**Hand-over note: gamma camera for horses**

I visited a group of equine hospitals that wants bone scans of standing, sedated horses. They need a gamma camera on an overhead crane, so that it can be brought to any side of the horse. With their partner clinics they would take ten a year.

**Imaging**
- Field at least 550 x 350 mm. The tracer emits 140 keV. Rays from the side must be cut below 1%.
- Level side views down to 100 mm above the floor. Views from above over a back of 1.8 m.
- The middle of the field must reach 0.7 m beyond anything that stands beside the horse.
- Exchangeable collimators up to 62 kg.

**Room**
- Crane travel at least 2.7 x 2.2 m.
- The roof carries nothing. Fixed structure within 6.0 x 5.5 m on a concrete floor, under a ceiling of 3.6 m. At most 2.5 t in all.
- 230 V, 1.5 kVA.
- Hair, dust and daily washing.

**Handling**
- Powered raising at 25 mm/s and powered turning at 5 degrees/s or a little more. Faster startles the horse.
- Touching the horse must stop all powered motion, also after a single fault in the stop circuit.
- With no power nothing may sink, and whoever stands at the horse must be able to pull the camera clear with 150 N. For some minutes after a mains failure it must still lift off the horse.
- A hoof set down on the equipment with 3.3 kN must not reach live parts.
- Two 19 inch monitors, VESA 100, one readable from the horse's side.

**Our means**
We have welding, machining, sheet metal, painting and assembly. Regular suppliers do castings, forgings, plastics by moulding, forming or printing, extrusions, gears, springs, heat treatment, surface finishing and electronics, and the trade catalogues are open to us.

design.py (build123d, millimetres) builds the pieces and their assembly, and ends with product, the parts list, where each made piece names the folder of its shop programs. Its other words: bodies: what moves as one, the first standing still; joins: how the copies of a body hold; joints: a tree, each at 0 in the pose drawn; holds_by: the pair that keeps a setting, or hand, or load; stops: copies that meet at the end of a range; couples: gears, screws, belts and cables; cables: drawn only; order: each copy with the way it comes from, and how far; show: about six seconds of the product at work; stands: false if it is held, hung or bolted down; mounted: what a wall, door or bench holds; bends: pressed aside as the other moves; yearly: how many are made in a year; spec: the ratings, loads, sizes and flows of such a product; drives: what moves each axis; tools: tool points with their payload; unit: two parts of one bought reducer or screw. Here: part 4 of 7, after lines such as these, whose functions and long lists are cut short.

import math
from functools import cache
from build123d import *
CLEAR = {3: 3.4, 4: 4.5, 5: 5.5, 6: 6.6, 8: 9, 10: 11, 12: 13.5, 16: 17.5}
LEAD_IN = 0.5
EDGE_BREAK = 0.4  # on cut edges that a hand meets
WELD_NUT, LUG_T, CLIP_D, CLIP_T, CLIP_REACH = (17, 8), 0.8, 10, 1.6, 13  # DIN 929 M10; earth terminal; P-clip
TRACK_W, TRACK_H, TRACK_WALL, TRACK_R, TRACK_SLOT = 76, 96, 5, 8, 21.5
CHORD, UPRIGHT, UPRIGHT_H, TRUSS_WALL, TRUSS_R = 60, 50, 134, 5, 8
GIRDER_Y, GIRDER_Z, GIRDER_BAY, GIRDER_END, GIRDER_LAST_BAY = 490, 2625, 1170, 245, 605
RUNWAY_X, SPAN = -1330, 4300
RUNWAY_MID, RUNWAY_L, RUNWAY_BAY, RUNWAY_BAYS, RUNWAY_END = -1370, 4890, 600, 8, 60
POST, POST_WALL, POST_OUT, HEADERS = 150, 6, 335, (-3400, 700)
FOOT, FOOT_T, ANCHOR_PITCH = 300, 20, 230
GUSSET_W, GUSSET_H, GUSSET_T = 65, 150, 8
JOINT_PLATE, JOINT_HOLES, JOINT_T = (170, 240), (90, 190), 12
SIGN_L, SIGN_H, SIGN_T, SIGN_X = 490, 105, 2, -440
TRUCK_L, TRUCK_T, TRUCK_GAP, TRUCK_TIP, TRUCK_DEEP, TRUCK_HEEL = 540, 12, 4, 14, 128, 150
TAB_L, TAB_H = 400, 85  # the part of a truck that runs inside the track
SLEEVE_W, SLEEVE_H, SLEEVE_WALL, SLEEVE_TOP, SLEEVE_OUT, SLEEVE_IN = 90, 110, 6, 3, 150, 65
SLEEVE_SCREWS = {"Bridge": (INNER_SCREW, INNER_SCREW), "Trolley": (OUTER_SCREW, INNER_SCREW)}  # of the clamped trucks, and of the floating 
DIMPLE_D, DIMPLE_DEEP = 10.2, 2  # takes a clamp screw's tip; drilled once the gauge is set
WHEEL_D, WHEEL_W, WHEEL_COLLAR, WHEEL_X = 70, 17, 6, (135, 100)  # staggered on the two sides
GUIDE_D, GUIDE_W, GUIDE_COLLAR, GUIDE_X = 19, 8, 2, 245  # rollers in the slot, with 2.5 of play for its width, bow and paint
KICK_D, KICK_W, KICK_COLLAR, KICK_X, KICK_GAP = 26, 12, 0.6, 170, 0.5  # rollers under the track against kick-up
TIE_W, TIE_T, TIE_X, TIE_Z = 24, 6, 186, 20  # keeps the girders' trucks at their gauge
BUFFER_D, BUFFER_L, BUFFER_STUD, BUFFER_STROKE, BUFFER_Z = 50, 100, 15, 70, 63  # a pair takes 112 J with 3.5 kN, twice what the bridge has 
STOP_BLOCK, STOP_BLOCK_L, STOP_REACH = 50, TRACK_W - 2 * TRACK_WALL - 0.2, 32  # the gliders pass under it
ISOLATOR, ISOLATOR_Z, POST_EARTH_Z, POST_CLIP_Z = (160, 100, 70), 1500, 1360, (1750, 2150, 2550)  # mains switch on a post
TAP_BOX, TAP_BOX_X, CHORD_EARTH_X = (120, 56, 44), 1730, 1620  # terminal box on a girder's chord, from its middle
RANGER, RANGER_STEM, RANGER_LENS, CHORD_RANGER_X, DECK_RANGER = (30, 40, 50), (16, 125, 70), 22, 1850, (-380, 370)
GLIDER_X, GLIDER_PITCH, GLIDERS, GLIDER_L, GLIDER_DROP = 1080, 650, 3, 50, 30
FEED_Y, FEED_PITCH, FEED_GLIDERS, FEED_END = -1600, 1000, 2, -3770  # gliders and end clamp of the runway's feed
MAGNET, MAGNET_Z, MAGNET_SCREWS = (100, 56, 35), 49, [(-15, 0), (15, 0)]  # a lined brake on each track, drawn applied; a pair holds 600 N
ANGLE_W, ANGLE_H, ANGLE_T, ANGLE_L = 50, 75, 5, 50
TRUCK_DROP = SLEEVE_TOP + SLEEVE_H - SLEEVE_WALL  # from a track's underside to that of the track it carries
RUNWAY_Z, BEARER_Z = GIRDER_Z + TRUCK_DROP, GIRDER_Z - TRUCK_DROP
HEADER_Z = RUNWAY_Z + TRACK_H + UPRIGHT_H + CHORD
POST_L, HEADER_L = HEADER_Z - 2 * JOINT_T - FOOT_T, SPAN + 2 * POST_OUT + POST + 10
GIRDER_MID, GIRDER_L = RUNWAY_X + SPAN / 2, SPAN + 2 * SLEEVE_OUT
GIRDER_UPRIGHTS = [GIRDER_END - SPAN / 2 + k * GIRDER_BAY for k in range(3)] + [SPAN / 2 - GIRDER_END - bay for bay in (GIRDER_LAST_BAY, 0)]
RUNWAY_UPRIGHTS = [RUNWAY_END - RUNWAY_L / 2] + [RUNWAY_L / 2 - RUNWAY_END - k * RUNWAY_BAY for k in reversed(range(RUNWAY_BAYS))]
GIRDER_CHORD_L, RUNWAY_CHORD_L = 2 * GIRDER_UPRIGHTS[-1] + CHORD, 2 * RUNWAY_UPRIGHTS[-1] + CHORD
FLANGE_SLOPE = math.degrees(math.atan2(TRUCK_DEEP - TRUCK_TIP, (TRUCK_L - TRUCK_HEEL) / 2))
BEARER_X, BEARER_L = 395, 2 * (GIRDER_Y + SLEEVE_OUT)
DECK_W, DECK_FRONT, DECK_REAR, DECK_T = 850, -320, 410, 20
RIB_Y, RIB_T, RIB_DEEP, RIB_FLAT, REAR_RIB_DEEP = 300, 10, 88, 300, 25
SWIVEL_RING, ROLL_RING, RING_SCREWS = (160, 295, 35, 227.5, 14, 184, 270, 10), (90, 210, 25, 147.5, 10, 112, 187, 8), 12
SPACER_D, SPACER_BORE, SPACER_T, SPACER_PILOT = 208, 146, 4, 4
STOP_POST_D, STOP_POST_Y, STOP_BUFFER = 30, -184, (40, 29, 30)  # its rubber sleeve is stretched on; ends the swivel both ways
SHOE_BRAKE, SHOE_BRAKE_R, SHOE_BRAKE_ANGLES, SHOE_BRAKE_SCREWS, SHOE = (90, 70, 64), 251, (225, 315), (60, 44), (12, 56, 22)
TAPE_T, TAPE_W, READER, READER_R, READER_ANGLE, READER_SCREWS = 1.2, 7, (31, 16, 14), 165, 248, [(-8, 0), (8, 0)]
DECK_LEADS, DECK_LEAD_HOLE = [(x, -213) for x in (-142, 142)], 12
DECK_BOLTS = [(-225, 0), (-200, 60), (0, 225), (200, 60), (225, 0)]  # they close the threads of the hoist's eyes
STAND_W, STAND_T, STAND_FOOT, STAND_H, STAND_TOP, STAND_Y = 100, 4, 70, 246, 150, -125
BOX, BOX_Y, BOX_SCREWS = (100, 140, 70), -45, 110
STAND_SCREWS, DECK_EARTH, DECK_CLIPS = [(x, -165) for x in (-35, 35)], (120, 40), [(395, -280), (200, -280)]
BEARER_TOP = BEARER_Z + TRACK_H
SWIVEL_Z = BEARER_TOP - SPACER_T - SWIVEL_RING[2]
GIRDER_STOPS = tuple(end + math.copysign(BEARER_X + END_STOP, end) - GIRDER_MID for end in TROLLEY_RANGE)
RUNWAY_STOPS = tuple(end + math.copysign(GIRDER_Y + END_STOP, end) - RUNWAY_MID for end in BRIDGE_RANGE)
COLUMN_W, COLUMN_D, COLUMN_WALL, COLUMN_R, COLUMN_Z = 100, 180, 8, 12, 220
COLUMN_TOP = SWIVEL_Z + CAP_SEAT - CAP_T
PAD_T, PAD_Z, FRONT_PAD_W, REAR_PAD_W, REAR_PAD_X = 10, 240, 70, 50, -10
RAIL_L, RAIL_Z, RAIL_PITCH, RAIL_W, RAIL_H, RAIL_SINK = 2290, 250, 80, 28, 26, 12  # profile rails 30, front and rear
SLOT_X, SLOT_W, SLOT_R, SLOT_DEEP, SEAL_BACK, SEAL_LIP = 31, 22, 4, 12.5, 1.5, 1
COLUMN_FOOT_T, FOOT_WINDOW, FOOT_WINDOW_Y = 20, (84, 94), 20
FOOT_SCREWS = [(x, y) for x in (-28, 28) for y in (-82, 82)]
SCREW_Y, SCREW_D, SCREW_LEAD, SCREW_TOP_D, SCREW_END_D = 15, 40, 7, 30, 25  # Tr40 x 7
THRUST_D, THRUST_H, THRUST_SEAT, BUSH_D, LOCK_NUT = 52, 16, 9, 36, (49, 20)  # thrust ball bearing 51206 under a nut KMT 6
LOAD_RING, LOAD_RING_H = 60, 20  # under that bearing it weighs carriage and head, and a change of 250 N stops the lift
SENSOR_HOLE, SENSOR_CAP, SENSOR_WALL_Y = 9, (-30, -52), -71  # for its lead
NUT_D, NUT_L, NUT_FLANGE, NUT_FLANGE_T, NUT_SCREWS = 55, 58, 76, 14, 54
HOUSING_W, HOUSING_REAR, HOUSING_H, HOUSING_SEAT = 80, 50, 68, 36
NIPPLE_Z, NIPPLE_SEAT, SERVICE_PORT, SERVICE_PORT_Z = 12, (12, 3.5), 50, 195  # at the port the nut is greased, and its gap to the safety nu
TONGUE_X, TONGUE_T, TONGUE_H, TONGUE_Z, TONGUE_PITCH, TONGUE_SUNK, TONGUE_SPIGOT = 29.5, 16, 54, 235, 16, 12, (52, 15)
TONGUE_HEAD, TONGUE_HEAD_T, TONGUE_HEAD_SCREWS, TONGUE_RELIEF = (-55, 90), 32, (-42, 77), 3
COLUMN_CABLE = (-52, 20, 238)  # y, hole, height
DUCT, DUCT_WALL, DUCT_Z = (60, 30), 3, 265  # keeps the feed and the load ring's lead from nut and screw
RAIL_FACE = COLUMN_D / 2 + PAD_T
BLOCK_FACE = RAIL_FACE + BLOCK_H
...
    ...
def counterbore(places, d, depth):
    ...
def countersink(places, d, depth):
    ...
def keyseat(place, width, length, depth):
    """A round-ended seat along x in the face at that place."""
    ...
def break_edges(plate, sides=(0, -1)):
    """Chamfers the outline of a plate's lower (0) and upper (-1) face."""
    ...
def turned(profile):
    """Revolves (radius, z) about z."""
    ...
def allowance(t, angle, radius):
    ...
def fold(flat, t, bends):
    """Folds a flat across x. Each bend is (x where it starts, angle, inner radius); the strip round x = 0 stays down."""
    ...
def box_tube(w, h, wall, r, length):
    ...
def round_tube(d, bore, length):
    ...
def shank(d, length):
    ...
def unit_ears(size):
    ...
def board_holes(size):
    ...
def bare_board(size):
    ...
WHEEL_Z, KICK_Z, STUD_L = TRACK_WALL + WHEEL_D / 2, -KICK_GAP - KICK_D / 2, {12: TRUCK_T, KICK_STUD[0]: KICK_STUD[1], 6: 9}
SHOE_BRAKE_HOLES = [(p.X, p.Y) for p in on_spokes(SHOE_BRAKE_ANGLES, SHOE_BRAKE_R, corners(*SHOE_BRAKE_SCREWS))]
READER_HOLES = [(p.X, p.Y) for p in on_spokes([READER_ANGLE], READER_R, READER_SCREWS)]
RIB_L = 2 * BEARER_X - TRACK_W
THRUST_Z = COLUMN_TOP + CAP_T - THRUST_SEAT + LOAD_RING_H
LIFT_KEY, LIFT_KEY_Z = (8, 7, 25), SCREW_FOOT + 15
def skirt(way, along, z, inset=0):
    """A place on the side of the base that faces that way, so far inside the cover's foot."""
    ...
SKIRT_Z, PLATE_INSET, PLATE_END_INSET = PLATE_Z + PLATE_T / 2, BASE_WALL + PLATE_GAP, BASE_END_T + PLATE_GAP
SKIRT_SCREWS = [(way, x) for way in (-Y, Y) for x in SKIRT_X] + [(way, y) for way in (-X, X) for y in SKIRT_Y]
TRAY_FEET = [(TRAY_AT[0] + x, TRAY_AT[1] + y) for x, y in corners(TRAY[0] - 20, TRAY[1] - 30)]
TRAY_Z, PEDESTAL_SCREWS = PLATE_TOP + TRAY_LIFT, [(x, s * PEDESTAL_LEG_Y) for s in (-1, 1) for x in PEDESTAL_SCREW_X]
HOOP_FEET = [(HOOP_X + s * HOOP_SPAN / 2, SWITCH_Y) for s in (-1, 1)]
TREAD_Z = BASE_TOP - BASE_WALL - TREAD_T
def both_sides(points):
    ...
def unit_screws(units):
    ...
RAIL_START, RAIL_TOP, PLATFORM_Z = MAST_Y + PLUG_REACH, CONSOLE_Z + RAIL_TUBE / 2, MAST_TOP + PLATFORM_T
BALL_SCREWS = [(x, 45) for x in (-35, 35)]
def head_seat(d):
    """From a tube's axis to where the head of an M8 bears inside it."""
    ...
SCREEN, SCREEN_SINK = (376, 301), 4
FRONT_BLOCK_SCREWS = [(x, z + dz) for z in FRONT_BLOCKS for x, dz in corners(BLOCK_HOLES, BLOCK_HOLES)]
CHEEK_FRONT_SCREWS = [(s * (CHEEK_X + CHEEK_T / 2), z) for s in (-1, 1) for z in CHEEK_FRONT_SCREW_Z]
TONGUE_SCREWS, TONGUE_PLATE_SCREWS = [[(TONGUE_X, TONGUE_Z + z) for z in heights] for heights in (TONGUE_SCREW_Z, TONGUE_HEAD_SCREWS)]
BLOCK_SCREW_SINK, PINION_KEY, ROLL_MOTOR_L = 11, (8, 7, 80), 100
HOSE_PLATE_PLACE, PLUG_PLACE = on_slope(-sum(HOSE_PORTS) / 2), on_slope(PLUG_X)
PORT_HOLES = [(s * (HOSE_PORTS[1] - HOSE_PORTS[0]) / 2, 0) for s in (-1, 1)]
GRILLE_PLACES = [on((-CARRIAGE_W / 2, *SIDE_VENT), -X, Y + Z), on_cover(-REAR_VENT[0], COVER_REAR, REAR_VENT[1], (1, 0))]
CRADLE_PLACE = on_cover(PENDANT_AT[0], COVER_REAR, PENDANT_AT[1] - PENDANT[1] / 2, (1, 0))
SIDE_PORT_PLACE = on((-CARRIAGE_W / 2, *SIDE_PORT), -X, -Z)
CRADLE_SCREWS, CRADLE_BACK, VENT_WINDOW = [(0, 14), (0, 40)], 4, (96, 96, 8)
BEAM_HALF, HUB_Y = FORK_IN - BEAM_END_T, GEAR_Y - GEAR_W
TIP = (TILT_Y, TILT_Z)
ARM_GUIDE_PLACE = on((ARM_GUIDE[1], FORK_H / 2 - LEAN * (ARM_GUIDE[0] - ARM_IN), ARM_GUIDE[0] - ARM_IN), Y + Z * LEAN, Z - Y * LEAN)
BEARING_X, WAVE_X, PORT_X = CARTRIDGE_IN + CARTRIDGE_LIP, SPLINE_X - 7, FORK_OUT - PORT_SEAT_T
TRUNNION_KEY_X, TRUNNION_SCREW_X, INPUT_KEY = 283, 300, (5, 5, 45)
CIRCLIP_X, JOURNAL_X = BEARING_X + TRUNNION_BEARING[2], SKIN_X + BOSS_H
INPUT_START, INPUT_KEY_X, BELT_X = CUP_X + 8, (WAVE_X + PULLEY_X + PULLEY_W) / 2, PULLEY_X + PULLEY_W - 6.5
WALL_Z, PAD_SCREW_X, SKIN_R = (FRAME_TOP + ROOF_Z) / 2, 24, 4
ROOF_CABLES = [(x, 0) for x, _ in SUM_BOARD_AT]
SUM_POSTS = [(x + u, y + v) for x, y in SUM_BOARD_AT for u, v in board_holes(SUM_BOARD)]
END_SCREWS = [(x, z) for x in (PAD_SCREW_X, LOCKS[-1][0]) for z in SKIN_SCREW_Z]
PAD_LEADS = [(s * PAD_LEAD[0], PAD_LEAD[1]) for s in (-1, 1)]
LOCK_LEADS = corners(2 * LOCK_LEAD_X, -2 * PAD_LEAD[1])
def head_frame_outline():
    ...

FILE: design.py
def make_head_frame():
    with BuildPart() as frame:
        extrude(head_frame_outline(), FRAME_T)
        break_edges(frame)
        for points, d in ((CHEEK_FEET, 6), (POST_FEET, 5)):
            counterbore([on((x, y, 0), -Z) for x, y in points], d, FRAME_T)
        for points, d in ((LOCKS, CLEAR[12]), (CRYSTAL_SCREWS, 5), (CHEEK_DOWELS, CHEEK_DOWEL[0] - 0.02), (PEGS, PEG_SHANK[0] - 0.02), ([MAT_CONTACT], MAT_SOCKET_D)):
            drill(at_height(points, FRAME_T), d, FRAME_T)
    return frame.part


@cache
def make_peg(relieved):
    """Locating pin with a shoulder and a cone; the second one has two flats."""
    (d, length), r = PEG, PEG_SHANK[0] / 2
    with BuildPart() as peg:
        turned([*shank(*PEG_SHANK), (r, 0), (d / 2, 0), (d / 2, APRON_DEEP), (PEG_TIP / 2, length), (0, length)])
        if relieved:
            with Locations((0, 0, 2)):
                with GridLocations(1, 2 * r + d, 1, 2):
                    Box(d, d, length, align=UP, mode=Mode.SUBTRACT)
    return peg.part


HEAD_CHEEK_SCREWS = [(x - HEAD_MID, y) for x, y in BOSS_SCREWS]
HEAD_CHEEK_CLAMPS = [(x, WALL_Z + y) for x, y in corners(HEAD_CHEEK - 30, 100)]  # hold it while edges and bore are milled


def head_cheek_outline(stock=0):
    """With so much to spare on the upper and lower edges."""
    with BuildSketch() as outline:
        with Locations((0, WALL_Z)):
            Rectangle(HEAD_CHEEK, WALL_H + 2 * stock)
        for start, end in HEAD_CHEEK_WINDOWS:
            with Locations(((start + end) / 2, WALL_Z)):
                RectangleRounded(end - start, HEAD_CHEEK_WINDOW_H, 20, mode=Mode.SUBTRACT)
    return outline.sketch


def make_head_cheek():
    """Its x runs toward the head's rear, and its y is the height over the tilt axis. It is countersunk on both faces, and so serves on both sides."""
    edge = lambda ys, z, way: [on((s * y, z, HEAD_CHEEK_T / 2), way) for y in ys for s in (-1, 1)]
    with BuildPart() as cheek:
        extrude(head_cheek_outline(), HEAD_CHEEK_T)
        drill([Pos(-HEAD_MID, 0, HEAD_CHEEK_T)], BOSS_SPIGOT[0], HEAD_CHEEK_T)
        drill(at_height(HEAD_CHEEK_CLAMPS, HEAD_CHEEK_T), CLEAR[6], HEAD_CHEEK_T)
        countersink(at_height(HEAD_CHEEK_SCREWS, HEAD_CHEEK_T) + [on((x, y, 0), -Z) for x, y in HEAD_CHEEK_SCREWS], 8, HEAD_CHEEK_T)
        tap_blind(edge(CHEEK_ROOF_Y, ROOF_Z, Y) + edge(CHEEK_FOOT_Y, FRAME_TOP, -Y), 6, 14)
        front, rear = [on((s * CHEEK_DOWEL_Y, FRAME_TOP, HEAD_CHEEK_T / 2), -Y, X) for s in (-1, 1)]
        drill([rear], DOWEL_SEAT, DOWEL_SEAT_DEEP)
        keyseat(front, DOWEL_SEAT, DOWEL_SLOT_L, DOWEL_SEAT_DEEP)
    return cheek.part


def make_corner_post():
    with BuildPart() as post:
        Box(CORNER_POST_W, CORNER_POST, WALL_H, align=UP)
        drill([Pos(0, 0, WALL_H)], CLEAR[12], WALL_H)
        drill([on((0, CORNER_POST / 2, z - FRAME_TOP), Y) for z in SKIN_SCREW_Z], 4, CORNER_POST / 2)
        tap_blind([on((x, y, 0), -Z) for x, y in CORNER_POST_FEET], 5, 12)
    return post.part


def make_mid_post():
    with BuildPart() as post:
        Box(*MID_POST, WALL_H, align=UP)
        holes = [(0, z) for z in STRIP_SCREW_Z] + [(s * PAD_SCREW_X, z) for s in (-1, 1) for z in SKIN_SCREW_Z]
        drill([on((x, MID_POST[1] / 2, z - FRAME_TOP), Y) for x, z in holes], 4, MID_POST[1])
        tap_blind([on((x, y, 0), -Z) for x, y in MID_POST_FEET], 5, 12)
    return post.part


def boss_outline(size, radius):
    with BuildSketch() as outline:
        with Locations(((size[0] + size[1]) / 2, 0)):
            RectangleRounded(size[1] - size[0], size[2], radius)
    return outline.sketch


BOSS_SCREW_SINK, SUPPORT_RING = 12, (62, TRUNNION_D + 0.1, BEARING_X - JOURNAL_X)


def make_side_boss():
    """Its x runs toward the head's rear, and its z outward along the tilt axis."""
    with BuildPart() as boss:
        extrude(boss_outline(BOSS_PAD, BOSS_R), BOSS_PAD_T)
        chamfer(boss.edges().group_by(Axis.Z)[-1], BOSS_BEVEL)
        extrude(boss_outline(BOSS_BLOCK, BOSS_R), BOSS_H)
        Cylinder(BOSS_SPIGOT[0] / 2 - 0.05, BOSS_SPIGOT[1], align=DOWN)
        Hole(TRUNNION_D / 2)
        Box(TRUNNION_KEY[0], TRUNNION_D + 2 * 3.8, 2 * BOSS_H, mode=Mode.SUBTRACT)
        screw = [on((BOSS_BLOCK[1], 0, TRUNNION_SCREW_X - SKIN_X), X)]
        drill(screw, CLEAR[10], BOSS_BLOCK[1])
        drill(screw, 18, BOSS_SCREW_SINK)
        tap_blind([on((x, y, 0), -Z) for x, y in BOSS_SCREWS], 8, 15)
    return boss.part


def skin_flat(side):
    """One side of the head with half of each end; its y is the height over the tilt axis."""
    start = SKIN_Y - SKIN_R
    middle = start + allowance(SKIN_T, 90, SKIN_R) + SKIN_X - SKIN_R  # where the head's middle would lie
    with BuildSketch() as flat:
        with Locations((0, WALL_Z)):
            Rectangle(2 * middle - SKIN_GAP, WALL_H - 1)
        with Locations((-side * (sum(BOSS_PAD[:2]) / 2 - HEAD_MID), 0)):
            RectangleRounded(BOSS_PAD[1] - BOSS_PAD[0] + 1, BOSS_PAD[2] + 1, BOSS_R, mode=Mode.SUBTRACT)
        with Locations(*[(s * (middle - x), z) for s in (-1, 1) for x, z in END_SCREWS]):
            Circle(2.5, mode=Mode.SUBTRACT)
        with Locations((side * (middle - PAD_LEAD[0]), PAD_LEAD[2])):
            Circle(PAD_LEAD_HOLE / 2, mode=Mode.SUBTRACT)
    return flat.sketch, SKIN_T, [(-start, 90, SKIN_R), (start, 90, SKIN_R)]


def make_skin(side):
    with BuildPart() as skin:
        fold(*skin_flat(side))
        chamfer(skin.faces().sort_by(Axis.Z)[0].outer_wire().edges().filter_by(Axis.X), EDGE_BREAK)
    return skin.part


def make_seam_strip():
    with BuildPart() as strip:
        with BuildSketch():
            RectangleRounded(STRIP_W, WALL_H - 2, 2)
            with Locations(*[(0, z - WALL_Z) for z in STRIP_SCREW_Z]):
                Circle(CLEAR[4] / 2, mode=Mode.SUBTRACT)
        extrude(amount=STRIP_T)
    return strip.part


def make_nose_pad():
    """Its x is the distance from the head's middle."""
    with BuildPart() as pad:
        with Locations((STRIP_W / 2 + 1 + NOSE_PAD[0] / 2, 0, 0)):
            Box(*NOSE_PAD, align=UP)
        fillet(pad.edges().group_by(Axis.Z)[-1], 2)
        counterbore([Pos(x, z - WALL_Z, NOSE_PAD[2]) for x, z in END_SCREWS], 4, NOSE_PAD[2])
    return pad.part


def window_outline(inset):
    with BuildSketch() as outline:
        RectangleRounded(TUB[0] - 2 * inset, TUB[1] - 2 * inset, 12 - inset)
    return outline.sketch


def flange_outline(grow):
    with BuildSketch() as outline:
        RectangleRounded(CRYSTAL_FLANGE[0] + 2 * grow, CRYSTAL_FLANGE[1] + 2 * grow, CRYSTAL_FLANGE_R + grow)
    return outline.sketch


def make_crystal():
    """Sodium iodide, sealed under its light guide, whose upper face is on z = 0; the flange lies lower by the lead skirt."""
    with BuildPart() as crystal:
        with BuildSketch():
            RectangleRounded(*CRYSTAL, 10)
        extrude(amount=-CRYSTAL_FLANGE_T - CRYSTAL_T)
        extrude(window_outline(APRON_LIP_T + 2 * APRON_PLAY), -APRON_T)
        extrude(Pos(0, 0, -APRON_T) * flange_outline(0), APRON_T - CRYSTAL_FLANGE_T)
        drill(at_height(CRYSTAL_SCREWS, 0), CRYSTAL_SCREW_HOLE, CRYSTAL_FLANGE_T)
        drill(at_height(PILLARS, 0), 6, PILLAR_SUNK + 1)
    return crystal.part


def make_shield_skirt():
    """The frame's underside is on z = 0."""
    with BuildPart() as apron:
        extrude(flange_outline(2 * APRON_PLAY + APRON_T), -APRON_DEEP)
        extrude(window_outline(APRON_PLAY), FRAME_T + APRON_LAP)
        extrude(Pos(0, 0, -APRON_T) * flange_outline(2 * APRON_PLAY), -APRON_DEEP, mode=Mode.SUBTRACT)
        extrude(window_outline(APRON_PLAY + APRON_LIP_T), FRAME_T + APRON_LAP, both=True, mode=Mode.SUBTRACT)
        drill(at_height(CRYSTAL_SCREWS, 0), CRYSTAL_SCREW_HOLE, APRON_T)
    return apron.part


def make_shield_tub():
    with BuildPart() as tub:
        box_tube(TUB[0] + 2 * TUB_WALL, TUB[1] + 2 * TUB_WALL, TUB_WALL, 20, WALL_H - TUB_LID_T - GASKET_GAP)
    return tub.part


def make_shield_gasket():
    """Keeps the light out, and the lead from rattling."""
    with BuildPart() as gasket:
        box_tube(TUB[0] + 2 * TUB_WALL, TUB[1] + 2 * TUB_WALL, TUB_WALL, 20, GASKET_T)
    return gasket.part


def make_shield_lid():
    with BuildPart() as lid:
        with BuildSketch():
            RectangleRounded(TUB[0] + 2 * TUB_WALL, TUB[1] + 2 * TUB_WALL, 20)
            with Locations(*ROOF_CABLES):
                Circle(ROOF_CABLE / 2, mode=Mode.SUBTRACT)
        extrude(amount=TUB_LID_T)
    return lid.part


def make_loom_grommet():
    """Both cables are potted into it, so no light passes."""
    with BuildPart() as seal:
        with BuildSketch():
            Circle(ROOF_CABLE / 2)
            for y, d in LOOM_HOLES:
                with Locations((0, y)):
                    Circle(d / 2, mode=Mode.SUBTRACT)
        extrude(amount=ROOF_T + TUB_LID_T)
    return seal.part


def make_shield_hood():
    with BuildPart() as hood:
        Box(*HOOD, align=UP)
        Box(HOOD[0] - 2 * HOOD_WALL, HOOD[1], HOOD[2] - HOOD_WALL, align=UP, mode=Mode.SUBTRACT)
    return hood.part


def make_photomultiplier(d, neck):
    """In its magnetic sleeve, with the divider and preamplifier on its base."""
    with BuildPart() as tube:
        turned([(0, 0), (d / 2, 0), (d / 2, 40), (neck / 2, 60), (neck / 2, TUBE_H), (STEM_D / 2, TUBE_H), (STEM_D / 2, TUBE_H + SPRING_L + 8), (0, TUBE_H + SPRING_L + 8)])
    return tube.part


def make_tube_spring():
    with BuildPart() as spring:
        round_tube(SPRING_D, SPRING_D - 2 * SPRING_WIRE, SPRING_L)
    return spring.part


def tube_plate(large, small, t):
    with BuildSketch() as outline:
        RectangleRounded(*TUBE_PLATE, 10)
        for points, d in ((TUBES, large), (SMALL_TUBES, small), (PILLARS, CLEAR[6])):
            with Locations(*points):
                Circle(d / 2, mode=Mode.SUBTRACT)
    extrude(outline.sketch, t)


def make_tube_grid():
    with BuildPart() as plate:
        tube_plate(NECK_D + 0.6, SMALL_NECK_D + 0.6, GRID_T)
    return plate.part


def make_pressure_plate():
    with BuildPart() as plate:
        tube_plate(STEM_D + 0.6, STEM_D + 0.6, PRESS_T)
    return plate.part


def make_roof():
    with BuildPart() as roof:
        with BuildSketch():
            RectangleRounded(2 * (SKIN_X + SKIN_T), 2 * (SKIN_Y + SKIN_T), SKIN_R + SKIN_T)
            for points, d in ((LOCKS, CLEAR[12]), (ROOF_CABLES, ROOF_CABLE), (PAD_LEADS + LOCK_LEADS + [MAT_CONTACT], PAD_LEAD_HOLE)):
                with Locations(*points):
                    Circle(d / 2, mode=Mode.SUBTRACT)
        extrude(amount=ROOF_T)
        break_edges(roof)
        countersink(at_height(ROOF_SCREWS, ROOF_T), 6, ROOF_T)
        drill(at_height(LID_SCREWS + unit_screws([HIGH_VOLTAGE]) + [ROOF_EARTH], ROOF_T), 4, ROOF_T)
        drill(at_height(SUM_POSTS, ROOF_T), 3, ROOF_T)
        drill(at_height(LOCK_SENSORS, ROOF_T), LOCK_SENSOR[0], ROOF_T)
    return roof.part


def make_summing_board():
    with BuildPart() as board:
        bare_board(SUM_BOARD)
    return board.part


def octagon(w, h, corner, z):
    """Its corners, anticlockwise."""
    quarter = [(w / 2, h / 2 - corner), (w / 2 - corner, h / 2)]
    return [Vector(sx * x, sy * y, z) for sx, sy in ((1, 1), (-1, 1), (-1, -1), (1, -1)) for x, y in quarter[::sx * sy]]


LID_FOOT = (2 * (SKIN_X + SKIN_T), 2 * (SKIN_Y + SKIN_T))
LID_RINGS = [octagon(*[size - 2 * (LID_R + LEAN * z) for size in LID_FOOT], LID_CORNER - 4, z) for z in (-LID_R, LID_BAND - 2)] + [octagon(*[size - 8 for size in LID_TOP], LID_TOP_CORNER, LID_H - LID_R)]


def lid_facet(level, k, inset):
    """One of the eight faces of the band (level 0) or of the slopes (1), with its origin in the middle."""
    a, b, c, d = LID_RINGS[level][k - 1], LID_RINGS[level][k], LID_RINGS[level + 1][k], LID_RINGS[level + 1][k - 1]
    return Plane((a + b + c + d) / 4, x_dir=b - a, z_dir=(b - a).cross(d - a)).offset(LID_R - inset)


LID_HOSE = lid_facet(0, 0, 0).location * Pos(LID_HOSE_Y, LID_R / 2 + 1)


def lid_body(inset):
    """The outside of the lid, or inset by its wall, the inside."""
    with BuildPart() as body:
        with Locations((0, 0, -LID_R)):
            Box(*LID_FOOT, LID_H, align=UP)
        for level in (0, 1):
            for k in range(8):
                split(bisect_by=lid_facet(level, k, LID_R), keep=Keep.BOTTOM)
        add(body.part.solid().offset_3d([], LID_R - inset, kind=Kind.ARC))
        split(bisect_by=Plane.XY.offset(SEAM))
    return body.part


def make_lid():
    with BuildPart() as lid:
        add(lid_body(0))
        add(lid_body(SHELL), mode=Mode.SUBTRACT)
        pierce(at_height(LID_SCREWS, LID_H), CLEAR[4], SHELL)
        pierce([LID_HOSE], FITTING_D + 0.5, SHELL)
    return lid.part


def knob_waist(outer, inner, top):
    """A hollow from one diameter down to the next; its flanks slope at 2 in 3."""
    low, run = KNOB_FOOT + 0.75 * (KNOB_D - outer), 0.75 * (outer - inner)
    return [(outer / 2, low), (inner / 2, low + run), (inner / 2, top - run), (outer / 2, top)]


KNOB_WAISTS = [knob_waist(KNOB_D, KNOB_COLLAR[0], KNOB_H - KNOB_CAP + 3), knob_waist(KNOB_COLLAR[0], KNOB_NECK, KNOB_COLLAR[1])]
KNOB_PROFILE = [(0, 0), (KNOB_D / 2 - LEAD_IN, 0), (KNOB_D / 2, LEAD_IN), KNOB_WAISTS[0][0], *KNOB_WAISTS[1][1:], *KNOB_WAISTS[0][2:], (KNOB_D / 2, KNOB_H - 3), (KNOB_D / 2 - 3, KNOB_H), (0, KNOB_H)]


def make_lock_knob():
    with BuildPart() as knob:
        turned(KNOB_PROFILE)
        with Locations((0, 0, KNOB_H)):
            with GridLocations(1, KNOB_BLADE[0] + KNOB_D, 1, 2):
                Box(KNOB_D, KNOB_D, KNOB_BLADE[1], align=DOWN, mode=Mode.SUBTRACT)
        tap_blind([on((0, 0, 0), -Z)], 12, 28)
    return knob.part


def recess_runs():
    """Start and end of the cutter's middle for each recess round the collimator's frame."""
    out, run_out = RECESS_TOOL / 2 - RECESS_DEEP, math.sqrt(RECESS_DEEP * (RECESS_TOOL - RECESS_DEEP)) + RIB_W / 2
    w, h = [size / 2 for size in COLLIMATOR]
    ribs = [15 - h, -RIB_PITCH, 0, RIB_PITCH, h - 15]
    sides = [((s * (w + out), a + run_out), (s * (w + out), b - run_out)) for s in (-1, 1) for a, b in zip(ribs, ribs[1:])]
    end_ribs = [15 - w, -END_RIB_X, END_RIB_X, w - 15]
    return sides + [((a + run_out, s * (h + out)), (b - run_out, s * (h + out))) for s in (-1, 1) for a, b in zip(end_ribs, end_ribs[1:])]


def lip_runs():
    """The same for the cutter that breaks a recess's lips: it stands closer, and runs on into the ends."""
    runs = []
    for a, b in recess_runs():
        along, out = (Y, X * math.copysign(1, a[0])) if a[0] == b[0] else (X, Y * math.copysign(1, a[1]))
        closer = out * (LIP_TOOL_OUT + RECESS_DEEP - RECESS_TOOL / 2)
        runs.append((Vector(a) + closer - along * LIP_RUN_ON, Vector(b) + closer + along * LIP_RUN_ON))
    return runs


def core_outline(grow):
    with BuildSketch() as outline:
        RectangleRounded(CORE[0] + 2 * grow, CORE[1] + 2 * grow, 12 + grow)
    return outline.sketch


def collimator_pocket():
    return flange_outline(2 * APRON_PLAY + APRON_T + 2)


def make_collimator_frame():
    """A tray that closes over the crystal."""
    with BuildPart() as frame:
        with BuildSketch():
            RectangleRounded(*COLLIMATOR, 8)
        extrude(amount=COLLIMATOR_T)
        break_edges(frame)
        extrude(core_outline(0.2), COLLIMATOR_T, mode=Mode.SUBTRACT)
        extrude(Pos(0, 0, COLLIMATOR_FLOOR) * collimator_pocket(), COLLIMATOR_T, mode=Mode.SUBTRACT)
        drill([Pos(*MAT_CONTACT, COLLIMATOR_T)], MAT_CONTACT_D, COLLIMATOR_T - COLLIMATOR_FLOOR)
        with Locations((*MAT_CONTACT, COLLIMATOR_FLOOR)):
            Box(MAT_NOTCH, MAT_CONTACT_D, COLLIMATOR_T, align=(Align.CENTER, Align.MIN, Align.MIN), mode=Mode.SUBTRACT)
        with BuildSketch(Plane.XY.offset(RECESS_Z)):
            for a, b in recess_runs():
                SlotCenterPoint(((a[0] + b[0]) / 2, (a[1] + b[1]) / 2), b, RECESS_TOOL)
        extrude(amount=RECESS_H, mode=Mode.SUBTRACT)
        for z, way in ((RECESS_Z, -1), (RECESS_Z + RECESS_H, 1)):
            with BuildSketch(Plane.XY.offset(z)):
                for a, b in lip_runs():
                    SlotCenterPoint((a + b) / 2, b, 2 * (LIP_TOOL_OUT + EDGE_BREAK))
            extrude(amount=way * EDGE_BREAK, taper=45, mode=Mode.SUBTRACT)
        tap_blind(at_height(LOCKS, COLLIMATOR_T), 12, 26)
        drill(at_height(PEGS, COLLIMATOR_T), PEG[0] + 0.2, PEG[1] + 2)
        with Locations(*at_height(PEGS, COLLIMATOR_T)):
            Cone(0, PEG_MOUTH / 2, PEG_MOUTH / 2, align=DOWN, mode=Mode.SUBTRACT)
        tap_blind([on((x, y, 0), -Z) for x, y in FACE_SCREWS], 4, 11)
        drill(at_height(FACE_STRIP_SCREWS, COLLIMATOR_FLOOR), 4, COLLIMATOR_FLOOR)
        drill([Pos(*MAT_LEAD, COLLIMATOR_FLOOR)], MAT_LEAD_HOLE, COLLIMATOR_FLOOR)
    return frame.part


def make_collimator_core():
    """Lead honeycomb between two skins, its rim on z = 0, with a collar round the crystal's edge. It is drawn without its cells"""
    with BuildPart() as core:
        extrude(core_outline(0), CORE_RIM_T - CORE_T)
        extrude(core_outline(CORE_RIM), CORE_RIM_T + CORE_COLLAR)
        with BuildSketch(Plane.XY.offset(CORE_RIM_T)):
            RectangleRounded(CRYSTAL[0] + 2, CRYSTAL[1] + 2, 11)
        extrude(amount=CORE_COLLAR, mode=Mode.SUBTRACT)
    return core.part


def face_body(inset, margin=30):
    """The outside of the face pad on a wide plate, or inset by its wall, the inside."""
    floor, slope = SHELL - inset, math.radians(FACE_SLOPE)
    shrink = inset * (1 - math.sin(slope)) / math.cos(slope)
    with BuildPart() as body:
        with BuildSketch(Plane.XY.offset(floor)):
            RectangleRounded(FACE_DOME[0] - 2 * shrink, FACE_DOME[1] - 2 * shrink, FACE_R + 8 - shrink)
        extrude(amount=FACE_H - SHELL, taper=FACE_SLOPE)
        fillet(body.edges().group_by(Axis.Z)[-1], FACE_R / 2 - inset)
        with Locations((0, 0, floor)):
            Box(FACE_FLANGE[0] + 2 * margin, FACE_FLANGE[1] + 2 * margin, floor + 10, align=DOWN)
        fillet(body.faces().filter_by(Plane.XY).sort_by(Axis.Z)[1].inner_wires()[0].edges(), 4 + inset)
    return body.part


def make_face_pad():
    with BuildPart() as pad:
        add(face_body(0))
        add(face_body(SHELL), mode=Mode.SUBTRACT)
        Box(*FACE_FLANGE, FACE_H, align=UP, mode=Mode.INTERSECT)
        drill(at_height(FACE_SCREWS + FACE_STRIP_SCREWS, SHELL), CLEAR[4], SHELL)
        drill([Pos(MAT_LEAD[0], -MAT_LEAD[1], FACE_H)], MAT_LEAD_HOLE, SHELL)
    return pad.part


def make_face_mat():
    with BuildPart() as mat:
        with BuildSketch():
            RectangleRounded(*FACE_MAT[:2], 12)
        extrude(amount=FACE_MAT[2])
        fillet(mat.edges().group_by(Axis.Z)[-1], 5)
    return mat.part


def make_face_strip():
    with BuildPart() as strip:
        Box(*FACE_STRIP, align=UP)
        countersink([Pos(0, y, FACE_STRIP[2]) for y in FACE_STRIP_SCREW_Y], 4, FACE_STRIP[2])
    return strip.part


# ---------------------------------------------------------------- places
SIDES = (-1, 1)
RUNWAYS = (RUNWAY_X, RUNWAY_X + SPAN)
POSTS = [Pos(x + s * POST_OUT, y) for y in HEADERS for s, x in zip(SIDES, RUNWAYS)]
HANGERS = [Pos(x, y) for x in RUNWAYS for y in HEADERS]
RUNWAY_AT = [Pos(x, RUNWAY_MID, RUNWAY_Z) * Rot(0, 0, 90) for x in RUNWAYS]
GIRDER_AT = [Pos(GIRDER_MID, s * GIRDER_Y, GIRDER_Z) for s in SIDES]
BRIDGE_TRUCKS = [Pos(x, y * GIRDER_Y, RUNWAY_Z) * Rot(0, 0, 90 * s) for s, x in zip(SIDES, RUNWAYS) for y in SIDES]
TROLLEY_TRUCKS = [Pos(x * BEARER_X, y * GIRDER_Y, GIRDER_Z) * Rot(0, 0, 90 + 90 * y) for x in SIDES for y in SIDES]
ISOLATOR_AT = POSTS[1] * on((-POST / 2, 0, ISOLATOR_Z), -X, Z)
POST_CLIPS = [POSTS[1] * on((-POST / 2, CLIP_REACH, z), -X, Y) for z in POST_CLIP_Z]
CHORD_FACE = GIRDER_AT[0] * on((0, -CHORD / 2, TRACK_H + UPRIGHT_H + CHORD / 2), -Y, X)
TAP_AT = CHORD_FACE * Pos(TAP_BOX_X, 0)
BRAKE_REACH = TRACK_W / 2 + MAGNET[2]
DECK_TOP = BEARER_TOP + DECK_T
BRIDGE_BRAKES = [((x + s * BRAKE_REACH, -GIRDER_Y, RUNWAY_Z - SLEEVE_TOP), s * X) for s, x in zip(SIDES, RUNWAYS)]  # heel of the angle, and the way from the track
TROLLEY_BRAKES = [((-BEARER_X, BRAKE_REACH - GIRDER_Y, BEARER_TOP), Y), ((-BEARER_X, GIRDER_Y + BRAKE_REACH, GIRDER_Z - SLEEVE_TOP), Y)]  # the far one rides on its floating truck
CHORD_RANGER = GIRDER_AT[0] * Pos(CHORD_RANGER_X, 0, TRACK_H + UPRIGHT_H + CHORD)
BOX_AT = Pos(0, BOX_Y, DECK_TOP + STAND_H)
ROLL = Pos(0, 0, ROLL_Z)
FRONT, REAR = on((0, FRONT_BACK, ROLL_Z), -Y, X), on((0, BLOCK_FACE + REAR_T, ROLL_Z), -Y, X)
ROLL_RING_AT, HUB = on((0, ROLL_RING_Y, ROLL_Z), -Y, X), on((0, HUB_Y, ROLL_Z), -Y, X)
ROLL_MOTOR, PINION = FRONT * Pos(PINION_X, 0), on((PINION_X, HUB_Y, ROLL_Z), Y, X)
SLIP_RING_AT = FRONT * Pos(0, 0, FRONT_T - FRONT_SEAT - 1)
HOUSING = Pos(0, SCREW_Y, ROLL_Z + TONGUE_Z - HOUSING_SEAT)
CRADLE = ROLL * CRADLE_PLACE
PENDANT_PLACE = CRADLE * Pos(0, 0, CRADLE_BACK + 0.3)
TILT_AT = Vector(0, TILT_Y, ROLL_Z + TILT_Z)
HEAD = Pos(TILT_AT) * Rot(-TILT, 0, 0) * Pos(0, HEAD_MID, 0)
TIPS = [on(TILT_AT, s * X, Y) for s in SIDES]
TRUNNIONS = [HEAD * on((0, -HEAD_MID, 0), s * X, -Y) for s in SIDES]
BOSSES = [HEAD * on((s * SKIN_X, -HEAD_MID, 0), s * X, Y) for s in SIDES]
LEFT_TIP, RIGHT_TIP = TIPS
TILT_DRIVE = on((-ARM_IN, TILT_MOTOR_AT[0], ROLL_Z + TILT_MOTOR_AT[1]), -X, Vector(0, *TILT_MOTOR_AT) - Vector(0, *TIP))
BELT_SIDE = on(TILT_AT, -X, TILT_DRIVE.x_axis.direction)  # the left tip, with x toward the motor
MONITOR_TURNS = [Pos(s * MAST_X, MAST_Y, PLATFORM_Z) * Rot(0, 0, 90 - 90 * s) for s in SIDES]  # the left one faces the horse
HOLDERS = [turn * Pos(0, HOLDER_Y - 2 * HOLDER_T, HOLDER_FOOT[2]) * Rot(90 + HOLDER_LEAN, 0, 0) * Pos(0, 0, -2 * HOLDER_T) for turn in MONITOR_TURNS]
BALL_AT = Pos(0, CONSOLE_Y, RAIL_TOP)
STOP_SEATS = [Pos(*SHELF_AT, RAIL_TOP) * Pos(*SHELF_STOP), BALL_AT * Pos(*BALL_STOP)]
HOLDER_FEET = [turn * Pos(0, HOLDER_FOOT_Y) for turn in MONITOR_TURNS]
FACE = HEAD * Pos(0, 0, FRAME_Z - COLLIMATOR_T) * Rot(180, 0, 0)
LID = HEAD * Pos(0, 0, ROOF_TOP)
NOSE_PADS = [HEAD * on((0, -SKIN_Y - SKIN_T, WALL_Z), -Y, s * X) for s in SIDES]
STRIPS = [HEAD * on((0, s * (SKIN_Y + SKIN_T), WALL_Z), s * Y, -s * X) for s in SIDES]
FITTINGS = {"Base": at_height([(s * HOSE_X, HOSE_Y) for s in SIDES], BASE_TOP), "Carriage": [ROLL * HOSE_PLATE_PLACE * Pos(x, y, HOSE_PLATE[2]) for x, y in PORT_HOLES]}
SIDE_FITTING = ROLL * SIDE_PORT_PLACE
HOSE_GUIDES = [on((x, BEAM_Y, ROLL_Z + FORK_H / 2), Z, Y) for x in BEAM_GUIDES] + [on((ARM_IN, 0, ROLL_Z), X, Y) * ARM_GUIDE_PLACE]
FLIP = Rot(180, 0, 0)


def each(frames, places):
    return [frame * place for frame in frames for place in places]


def over(frames, points, z):
    return each(frames, at_height(points, z))


def under(frames, points, z):
    return [place * FLIP for place in over(frames, points, z)]


def on_arms(points, x, way, sides=SIDES):
    """Places at x from the fork's middle that look outward (1) or inward (-1)."""
    return [on((s * x, y, ROLL_Z + z), X * s * way) for s in sides for y, z in points]


def truss(name, tracks, uprights, chord):
    return {f"{name} upright": over(tracks, [(x, 0) for x in uprights], TRACK_H),
            f"{name} chord": each(tracks, [on((-chord / 2, 0, TRACK_H + UPRIGHT_H + CHORD / 2), X, Y)])}


def end_stops(name, tracks, holes):
    axes = each(tracks, [on((x, 0, BUFFER_Z), Y, -s * X) for s, x in zip(SIDES, holes)])
    return {f"{name} stop block": axes, f"{name} buffer": each(axes, [on((STOP_REACH, 0, 0), X)]),
            f"{name} stop bolt": under(axes, [(0, 0)], -TRACK_W / 2), f"{name} stop nut": over(axes, [(0, 0)], TRACK_W / 2)}


def trucks(name, frames, floating):
    """The screws of the floating trucks are run home on their nuts."""
    slope = math.radians(FLANGE_SLOPE)
    wheels = each(frames, [on((s * x, way * TRUCK_T / 2, WHEEL_Z), way * Y) for way, x in zip((1, -1), WHEEL_X) for s in SIDES])
    guides = over(frames, [(s * GUIDE_X, 0) for s in SIDES], -TRUCK_GAP)
    kicks = each(frames, [on((s * KICK_X, s * TRUCK_T / 2, KICK_Z), s * Y) for s in SIDES])
    heads = [WELD_NUT[1] - SLEEVE_TOP if k in floating else TRACK_H - TRUCK_DROP - DIMPLE_DEEP + 20 for k in range(len(frames))]
    screws = [frame * Pos(0, -SLEEVE_SCREWS[name][k in floating]) for k, frame in enumerate(frames)]
    return {f"{name} truck plate": each(frames, [on((0, TRUCK_T / 2, 0), -Y, X)]),
            f"{name} truck sleeve": each(frames, [on((0, SLEEVE_IN, -SLEEVE_TOP - SLEEVE_H / 2), -Y, X)]),
            f"{name} truck flange": each(frames, [on((s * TRUCK_HEEL / 2, 0, -TRUCK_DEEP), (s * math.sin(slope), 0, -math.cos(slope)), (s * math.cos(slope), 0, math.sin(slope))) for s in SIDES]),
            f"{name} striker": each(frames, [on((s * TAB_L / 2, 0, BUFFER_Z), s * X, Y) for s in SIDES]),
            f"{name} clamp screw": [screw * Pos(0, 0, z) for screw, z in zip(screws, heads)], f"{name} weld nut": over(screws, [(0, 0)], -SLEEVE_TOP),
            "Kick nut": under(kicks, [(0, 0)], -TRUCK_T),
            f"{name} wheel stud": wheels, f"{name} wheel": wheels, f"{name} guide stud": guides, f"{name} guide roller": guides, f"{name} kick stud": kicks, f"{name} kick roller": kicks}


def brakes(name, heels):
    angles = [on(Vector(heel) - way.cross(Z) * ANGLE_L / 2, way.cross(Z), way) for heel, way in heels]
    magnets = each(angles, [on((0, MAGNET_Z, ANGLE_L / 2), -X, Z)])
    return {f"{name} brake angle": angles, f"{name} brake": magnets, f"{name} brake screw": under(magnets, MAGNET_SCREWS, -ANGLE_T)}


def range_sensor(place):
    return {"Range sensor": [place], "Unit screw": over([place], unit_ears(RANGER), UNIT_EAR_T)}


def earth(name, *places):
    return {f"{name} earth lug": list(places), f"{name} earth screw": over(places, [(0, 0)], LUG_T)}


def clips(name, places):
    return {f"{name} clip": places, f"{name} clip screw": over(places, [(0, 0)], CLIP_T)}


def ball_bearing(name, places):
    return {f"{name} outer ring": places}, {f"{name} inner ring": places}


HANGER_Z = (HEADER_Z - CHORD - JOINT_T, HEADER_Z + POST + JOINT_T)
TIES = [Pos(x, 0, RUNWAY_Z) * on((s * TRUCK_T / 2, 0, TIE_Z), s * X, Y) for s, x in zip(SIDES, RUNWAYS)]
TRUNNION_RINGS = ball_bearing("Trunnion bearing", over(TIPS, [(0, 0)], BEARING_X))
INNER_RINGS = ball_bearing("Inner bearing", [LEFT_TIP * Pos(0, 0, INPUT_START - INNER_BEARING[2])])
OUTER_RINGS = ball_bearing("Outer bearing", [LEFT_TIP * Pos(0, 0, INPUT_END)])
BOARD_POSTS = [(MOTION_BOARD_AT[0] + x, MOTION_BOARD_AT[1] + y) for x, y in board_holes(MOTION_BOARD)]
BASE_FAN = on((TRAY_AT[0], TRAY_AT[1] + TRAY[1] / 2, FAN_Z), -Y, X)
RAIL_FACES = [on((0, s * RAIL_FACE, 0), s * Y, Z) for s in SIDES]
RAIL_FEET = [face * Pos(RAIL_Z, 0) for face in RAIL_FACES]
MASTS = [Pos(s * MAST_X, MAST_Y, 0) for s in SIDES]
OUTWARD = [mast * Rot(0, 0, 90 - 90 * s) for s, mast in zip(SIDES, MASTS)]
GRILLES = each([ROLL], GRILLE_PLACES)
FAN_CORNERS = corners(FAN_SCREWS, FAN_SCREWS)

BODIES = {
    "frame": {
        "Post foot": POSTS,
        "Post": over(POSTS, [(0, 0)], FOOT_T),
        "Post gusset": each(POSTS, [Rot(0, 0, 90 * k) * on((POST / 2, GUSSET_T / 2, FOOT_T), -Y, X) for k in range(4)]),
        "Post cap": over(POSTS, [(0, 0)], HEADER_Z - 2 * JOINT_T),
        "Anchor": over(POSTS, corners(ANCHOR_PITCH, ANCHOR_PITCH), 40),
        "Anchor nut": over(POSTS, corners(ANCHOR_PITCH, ANCHOR_PITCH), FOOT_T),
        "Header": [on((GIRDER_MID - HEADER_L / 2, y, HEADER_Z + POST / 2), X, Y) for y in HEADERS],
        "Header pad": over(POSTS, [(0, 0)], HEADER_Z - JOINT_T),
        "Header bolt": over(POSTS, corners(*JOINT_HOLES), HEADER_Z),
        "Header nut": under(POSTS, corners(*JOINT_HOLES), HEADER_Z - 2 * JOINT_T),
        "Left runway": RUNWAY_AT[:1], "Right runway": RUNWAY_AT[1:],
        **truss("Runway", RUNWAY_AT, RUNWAY_UPRIGHTS, RUNWAY_CHORD_L),
        "Lower hanger plate": over(HANGERS, [(0, 0)], HANGER_Z[0]),
        "Upper hanger plate": over(HANGERS, [(0, 0)], HANGER_Z[1] - JOINT_T),
        "Hanger rod": over(HANGERS, corners(*JOINT_HOLES), HANGER_Z[1] + 18),
        "Upper hanger nut": over(HANGERS, corners(*JOINT_HOLES), HANGER_Z[1]),
        "Lower hanger nut": under(HANGERS, corners(*JOINT_HOLES), HANGER_Z[0]),
        **end_stops("Runway", RUNWAY_AT, RUNWAY_STOPS),
        "Isolator": [ISOLATOR_AT],
        "Isolator screw": over([ISOLATOR_AT], unit_ears(ISOLATOR), UNIT_EAR_T),
        **earth("Post", ISOLATOR_AT * Pos(POST_EARTH_Z - ISOLATOR_Z, 0)),
        **clips("Post", POST_CLIPS),
        "Feed clamp": [Pos(RUNWAYS[1], FEED_END, RUNWAY_Z) * Rot(0, 0, 90)],
    },
    "feed gliders": {"Feed glider": [Pos(RUNWAYS[1], FEED_Y - k * FEED_PITCH, RUNWAY_Z) * Rot(0, 0, 90) for k in range(FEED_GLIDERS)]},
    "bridge": {
        "Near girder": GIRDER_AT[:1], "Far girder": GIRDER_AT[1:],
        **truss("Girder", GIRDER_AT, GIRDER_UPRIGHTS, GIRDER_CHORD_L),
        "Sign": [on((SIGN_X, -GIRDER_Y - UPRIGHT / 2, GIRDER_Z + TRACK_H + SIGN_H / 2), -Y, X)],
        **end_stops("Girder", GIRDER_AT, GIRDER_STOPS),
        **trucks("Bridge", BRIDGE_TRUCKS, floating=(2, 3)),
        "Truck tie": TIES,
        "Tie screw": over(TIES, [(s * (GIRDER_Y - TIE_X), 0) for s in SIDES], TIE_T),
        **brakes("Bridge", BRIDGE_BRAKES),
        **range_sensor(CHORD_RANGER),
        "Terminal box": [TAP_AT],
        "Terminal box screw": over([TAP_AT], unit_ears(TAP_BOX), UNIT_EAR_T),
        **earth("Girder", CHORD_FACE * Pos(CHORD_EARTH_X, 0)),
    },
    "gliders": {"Glider": [Pos(GLIDER_X + k * GLIDER_PITCH, -GIRDER_Y, GIRDER_Z) for k in range(GLIDERS)]},
    "trolley": {
        **trucks("Trolley", TROLLEY_TRUCKS, floating=(1, 3)),
        "Bearer": [Pos(s * BEARER_X, 0, BEARER_Z) * Rot(0, 0, 90) for s in SIDES],
        "Deck": [Pos(0, 0, BEARER_TOP)],
        "Front rib": [on((0, RIB_T / 2 - RIB_Y, BEARER_TOP), -Y, X)],
        "Rear rib": [on((-RIB_L / 2, RIB_Y, BEARER_TOP - REAR_RIB_DEEP / 2), X, Z)],
        "Stop post": [Pos(0, STOP_POST_Y, COLUMN_TOP)],
        "Stop buffer": [Pos(0, STOP_POST_Y, COLUMN_TOP)],
        "Swivel brake": [Rot(0, 0, angle) * Pos(SHOE_BRAKE_R, 0, BEARER_TOP) for angle in SHOE_BRAKE_ANGLES],
        "Swivel brake screw": at_height(SHOE_BRAKE_HOLES, DECK_TOP),
        "Swivel reader": [Rot(0, 0, READER_ANGLE) * Pos(READER_R, 0, BEARER_TOP)],
        "Reader screw": at_height(READER_HOLES, DECK_TOP),
        "Deck grommet": at_height(DECK_LEADS, BEARER_TOP),
        "Deck bolt": at_height(DECK_BOLTS, DECK_TOP),
        "Swivel inner ring": [Pos(0, 0, SWIVEL_Z)],
        "Swivel spacer": [Pos(0, 0, BEARER_TOP - SPACER_T)],
        "Deck screw": at_height(ring(SWIVEL_RING[5], RING_SCREWS), DECK_TOP),
        "Box stand": [on((0, STAND_Y, DECK_TOP + STAND_H / 2), -Y, Z)],
        "Stand screw": at_height(STAND_SCREWS, DECK_TOP + STAND_T),
        "Junction box": [BOX_AT],
        "Box screw": under([BOX_AT], [(0, s * BOX_SCREWS / 2) for s in SIDES], -STAND_T),
        **brakes("Trolley", TROLLEY_BRAKES),
        **range_sensor(Pos(*DECK_RANGER, DECK_TOP) * Rot(0, 0, 90)),
        **earth("Deck", Pos(*DECK_EARTH, DECK_TOP) * Rot(0, 0, 180)),
        **clips("Deck", [place * Rot(0, 0, 90) for place in at_height(DECK_CLIPS, DECK_TOP)]),
    },
    "column": {
        "Column": [Pos(0, 0, COLUMN_Z)],
        "Cable duct": [Pos(COLUMN_WALL + (DUCT[0] - COLUMN_W) / 2, COLUMN_CABLE[0], DUCT_Z)],
        "Front pad": [on((0, -COLUMN_D / 2, PAD_Z), -Y, Z)],
        "Rear pad": [on((0, COLUMN_D / 2, PAD_Z), Y, Z)],
        "Column cap": [Pos(0, 0, COLUMN_TOP)],
        "Column foot": [Pos(0, 0, COLUMN_Z - COLUMN_FOOT_T)],
        "Screw bush": [Pos(0, SCREW_Y, COLUMN_TOP)],
        "Load ring": [Pos(0, SCREW_Y, THRUST_Z - LOAD_RING_H)],
        "Thrust housing washer": [Pos(0, SCREW_Y, THRUST_Z)],
        "Swivel outer ring": [Pos(0, 0, SWIVEL_Z)],
        "Swivel tape": [Pos(0, 0, SWIVEL_Z + SWIVEL_RING[2] - TAPE_W - 1)],
        "Swivel screw": at_height(ring(SWIVEL_RING[6], RING_SCREWS), SWIVEL_Z + SWIVEL_RING[2] - 10.5),
        "Rail": over(RAIL_FEET, [(RAIL_L / 2, 0)], 0),
        "Rail screw": over(RAIL_FEET, [(z, 0) for z in RAIL_SCREWS], RAIL_H - RAIL_SINK),
        "Slot seal": [Pos(SLOT_X + SLOT_W / 2, COLUMN_D / 2 - 1, sum(SLOT_Z) / 2)],
        "Cap fitting": [Pos(0, COLUMN_CABLE[0], SWIVEL_Z - 1)],
        "Column grommet": [on((COLUMN_WALL + 1 - COLUMN_W / 2, COLUMN_CABLE[0], COLUMN_CABLE[2]), -X)],
        "Sensor grommet": [Pos(*SENSOR_CAP, SWIVEL_Z - 1 - COLUMN_WALL), on((COLUMN_WALL - COLUMN_W / 2, SENSOR_WALL_Y, COLUMN_CABLE[2]), -X)],

        "Service plug": [on((-COLUMN_W / 2, SCREW_Y, ROLL_Z + SERVICE_PORT_Z), -X)],
        "Base plate": [Pos(0, 0, PLATE_Z)],
        "Pedestal leg": [on((0, s * (PEDESTAL_LEG_Y - PEDESTAL_T / 2), (PLATE_TOP + PEDESTAL_Z) / 2), s * Y, -s * X) for s in SIDES],
        "Pedestal screw": under([Pos()], PEDESTAL_SCREWS, PLATE_Z),
        "Pedestal top": [Pos(0, 0, PEDESTAL_Z)],
        "Mast socket": over(OUTWARD, [(0, 0)], PLATE_TOP),
        "Foot screw": under([Pos()], FOOT_SCREWS, PEDESTAL_Z),
        "Lift gearmotor": [Pos(0, SCREW_Y, PEDESTAL_Z)],
        "Lift gearmotor screw": over([Pos(0, SCREW_Y)], corners(*GEARBOX_SCREWS), PEDESTAL_Z + PEDESTAL_T),
        **{name: [Pos(*size[3], PLATE_TOP)] for name, size in BASE_UNITS.items()},
        "Unit screw": at_height(unit_screws(BASE_UNITS.values()), PLATE_TOP + UNIT_EAR_T),
        **earth("Base", Pos(*BASE_EARTH, PLATE_TOP), on((BASE_END_T - BASE_W / 2, *COVER_EARTH), X, Y)),
        "Tray post": at_height(TRAY_FEET, PLATE_TOP),
        "Tray": [Pos(*TRAY_AT, TRAY_Z) * Rot(0, 0, 90)],
        "Clinch nut": under([Pos()], unit_screws(TRAY_UNITS.values()), TRAY_Z) + under([BASE_FAN], FAN_CORNERS, -TRAY_T),
        "Tray screw": at_height(TRAY_FEET, TRAY_Z + TRAY_T),
        **{name: [Pos(*size[3], TRAY_Z + TRAY_T)] for name, size in TRAY_UNITS.items()},
        "Tray unit screw": at_height(unit_screws(TRAY_UNITS.values()), TRAY_Z + TRAY_T + UNIT_EAR_T),
        "Motion board post": at_height(BOARD_POSTS, TRAY_Z),
        "Motion board": [Pos(*MOTION_BOARD_AT, TRAY_Z + TRAY_T + BOARD_LIFT)],
        "Motion board screw": at_height(BOARD_POSTS, TRAY_Z + TRAY_T + BOARD_LIFT + BOARD_T),
        "Base fan": [BASE_FAN],
        "Base fan screw": over([BASE_FAN], FAN_CORNERS, FAN_T),
        "Skirt seal": [Pos(0, 0, PLATE_Z)],
        "Base cover": [Pos(0, 0, BASE_TOP - BASE_WALL) * Rot(0, 0, 90)],
        "Left base end": [on((-BASE_W / 2, 0, 0), X, Y)], "Right base end": [on((BASE_W / 2 - BASE_END_T, 0, 0), X, Y)],
        "Skirt screw": [skirt(way, along, SKIRT_Z) for way, along in SKIRT_SCREWS],
        "Rocker switch": at_height([(x, SWITCH_Y) for x in SWITCH_X], BASE_TOP),
        "Hoop": [Pos(HOOP_X, SWITCH_Y, BASE_TOP)],
        "Hoop screw": under([Pos()], HOOP_FEET, BASE_TOP - BASE_WALL),
        "Base fitting": FITTINGS["Base"],
        "Base fitting nut": under(FITTINGS["Base"], [(0, 0)], -BASE_WALL),
        "Tread plate": [Pos(0, 0, TREAD_Z + TREAD_T) * Rot(0, 180, 0), Pos(0, 0, TREAD_Z)],
        "Tread post": at_height(both_sides(TREAD_POSTS), PLATE_TOP),
        "Tread post screw": under([Pos()], both_sides(TREAD_POSTS), PLATE_Z),
        "Tread screw": at_height(both_sides(TREAD_SCREWS), BASE_TOP),
        "Vent filter": [on((s * VENT_X, BASE_REAR, FAN_Z), Y, X) for s in SIDES],
        "Key plug": under([Pos()], FOOT_SCREWS, PLATE_Z),
        "Cover plug": [skirt(way, MAST_Y, z) for way in (-X, X) for z in SOCKET_SCREW_Z],
        "Stop button": [seat * Pos(0, 0, t) for seat, t in zip(STOP_SEATS, (SHELF_T, BALL_PLATE_T))],
        "Stop button nut": under(STOP_SEATS, [(0, 0)], 0),
        "Mast": over(MASTS, [(0, 0)], PLATE_TOP),
        "Mast collar": over(OUTWARD, [(0, 0)], THUMB_Z - COLLAR_H / 2),
        "Mast screw": each(OUTWARD, [on((MAST_D / 2 + 8, 0, z), X) for z in SOCKET_SCREW_Z]),
        "Mast grommet": each(MASTS, [on((0, MAST_D / 2 - GROMMET_L - 1, z), Y) for z in MAST_CABLE_Z]),
        "Console rail": [on((0, RAIL_START, CONSOLE_Z), Y, X)],
        "Rail plug": [on((s * MAST_X, RAIL_START, CONSOLE_Z), -Y, Z) for s in SIDES],
        "Rail plug screw": each(MASTS, [on((0, head_seat(MAST_D), CONSOLE_Z), -Y)]),
        "Console leg": [Pos(0, CONSOLE_Y, BASE_Z)],
        "Leg plug": [Pos(0, CONSOLE_Y, BASE_Z + LEG_L)],
        "Leg spacer": [skirt(Y, 0, SKIRT_Z, PLATE_INSET)],
        "Leg screw": [on((0, CONSOLE_Y - head_seat(RAIL_TUBE), SKIRT_Z), Y)],
        "Ball plate": [BALL_AT],
        "Leg plug screw": [Pos(0, CONSOLE_Y, CONSOLE_Z - head_seat(RAIL_TUBE))],
        "Trackball": [BALL_AT * Pos(0, 0, BALL_PLATE_T)],
        "Trackball screw": under([BALL_AT], BALL_SCREWS, 0),
        "Shelf": [Pos(*SHELF_AT, RAIL_TOP)],
        "Key tray": [Pos(*KEY_TRAY_AT, RAIL_TOP) * Rot(0, 0, 90)],
        "Keyboard": [Pos(*KEY_TRAY_AT, RAIL_TOP + SHELF_T)],
        "Spigot": over(MONITOR_TURNS, [(0, 0)], -PLATFORM_T),
        "Platform": over(MONITOR_TURNS, [(0, 0)], -PLATFORM_T),
        "Platform screw": MONITOR_TURNS,
        "Thumb screw": each(MASTS, [on((s * SPIGOT_D / 2, 0, THUMB_Z), s * X) for s in SIDES]),
        "Holder foot": HOLDER_FEET,
        "Holder foot screw": over(HOLDER_FEET, corners(*HOLDER_FOOT_SCREWS), HOLDER_FOOT[2]),
        "Holder cap": each(HOLDERS, [on((0, HOLDER_H, HOLDER_DEEP[1] / 2), Y, X)]),
        "Monitor holder": HOLDERS,
        "Monitor": over(HOLDERS, [(0, VESA_Z)], 0),
        "Screen": over(HOLDERS, [(0, VESA_Z)], SCREEN_SINK - MONITOR[2] - MONITOR_BACK[2]),
        "Monitor screw": over(HOLDERS, [(x, VESA_Z + y) for x, y in corners(VESA, VESA)], HOLDER_T),
    },
    "lift screw": {
        "Lift screw": [Pos(0, SCREW_Y)],
        "Lift key": [on((SCREW_END_D / 2 - 4, SCREW_Y, LIFT_KEY_Z), X, Z)],
        "Lift gearmotor sleeve": [Pos(0, SCREW_Y, PEDESTAL_Z)],
        "Thrust shaft washer": [Pos(0, SCREW_Y, THRUST_Z)],
        "Lock nut": [Pos(0, SCREW_Y, THRUST_Z + THRUST_H)],
    },
    "carriage": {
        "Rail block": [face * Pos(ROLL_Z + z, 0) for face, heights in zip(RAIL_FACES, (FRONT_BLOCKS, REAR_BLOCKS)) for z in heights],
        "Lift nut": [HOUSING],
        "Safety nut": [HOUSING * Pos(0, 0, -NUT_FLANGE_T - 43)],
        "Nut housing": [HOUSING],
        "Nut screw": under([HOUSING], corners(NUT_SCREWS, NUT_SCREWS), -NUT_FLANGE_T),
        "Grease nipple": [HOUSING * on((NIPPLE_SEAT[1] - HOUSING_W / 2, 0, NIPPLE_Z), -X)],
        "Tongue": [on((TONGUE_X, BLOCK_FACE + REAR_T, ROLL_Z + TONGUE_Z), X, Z)],
        "Tongue screw": under([REAR], TONGUE_SCREWS, -TONGUE_HEAD_T),
        "Tongue head screw": under([REAR], TONGUE_PLATE_SCREWS, -TONGUE_HEAD_T),
        "Front plate": [FRONT],
        "Carriage cheek": [on((x, 0, ROLL_Z), X, Y) for x in (-CHEEK_X - CHEEK_T, CHEEK_X)],
        "Front block screw": over([FRONT], FRONT_BLOCK_SCREWS, FRONT_T - BLOCK_SCREW_SINK),
        "Front cheek screw": over([FRONT], CHEEK_FRONT_SCREWS, FRONT_T - BLOCK_SCREW_SINK),
        "Cheek shim": over([REAR], [(s * (CHEEK_X + CHEEK_T / 2), 0) for s in SIDES], REAR_T),
        "Rear plate": [REAR],
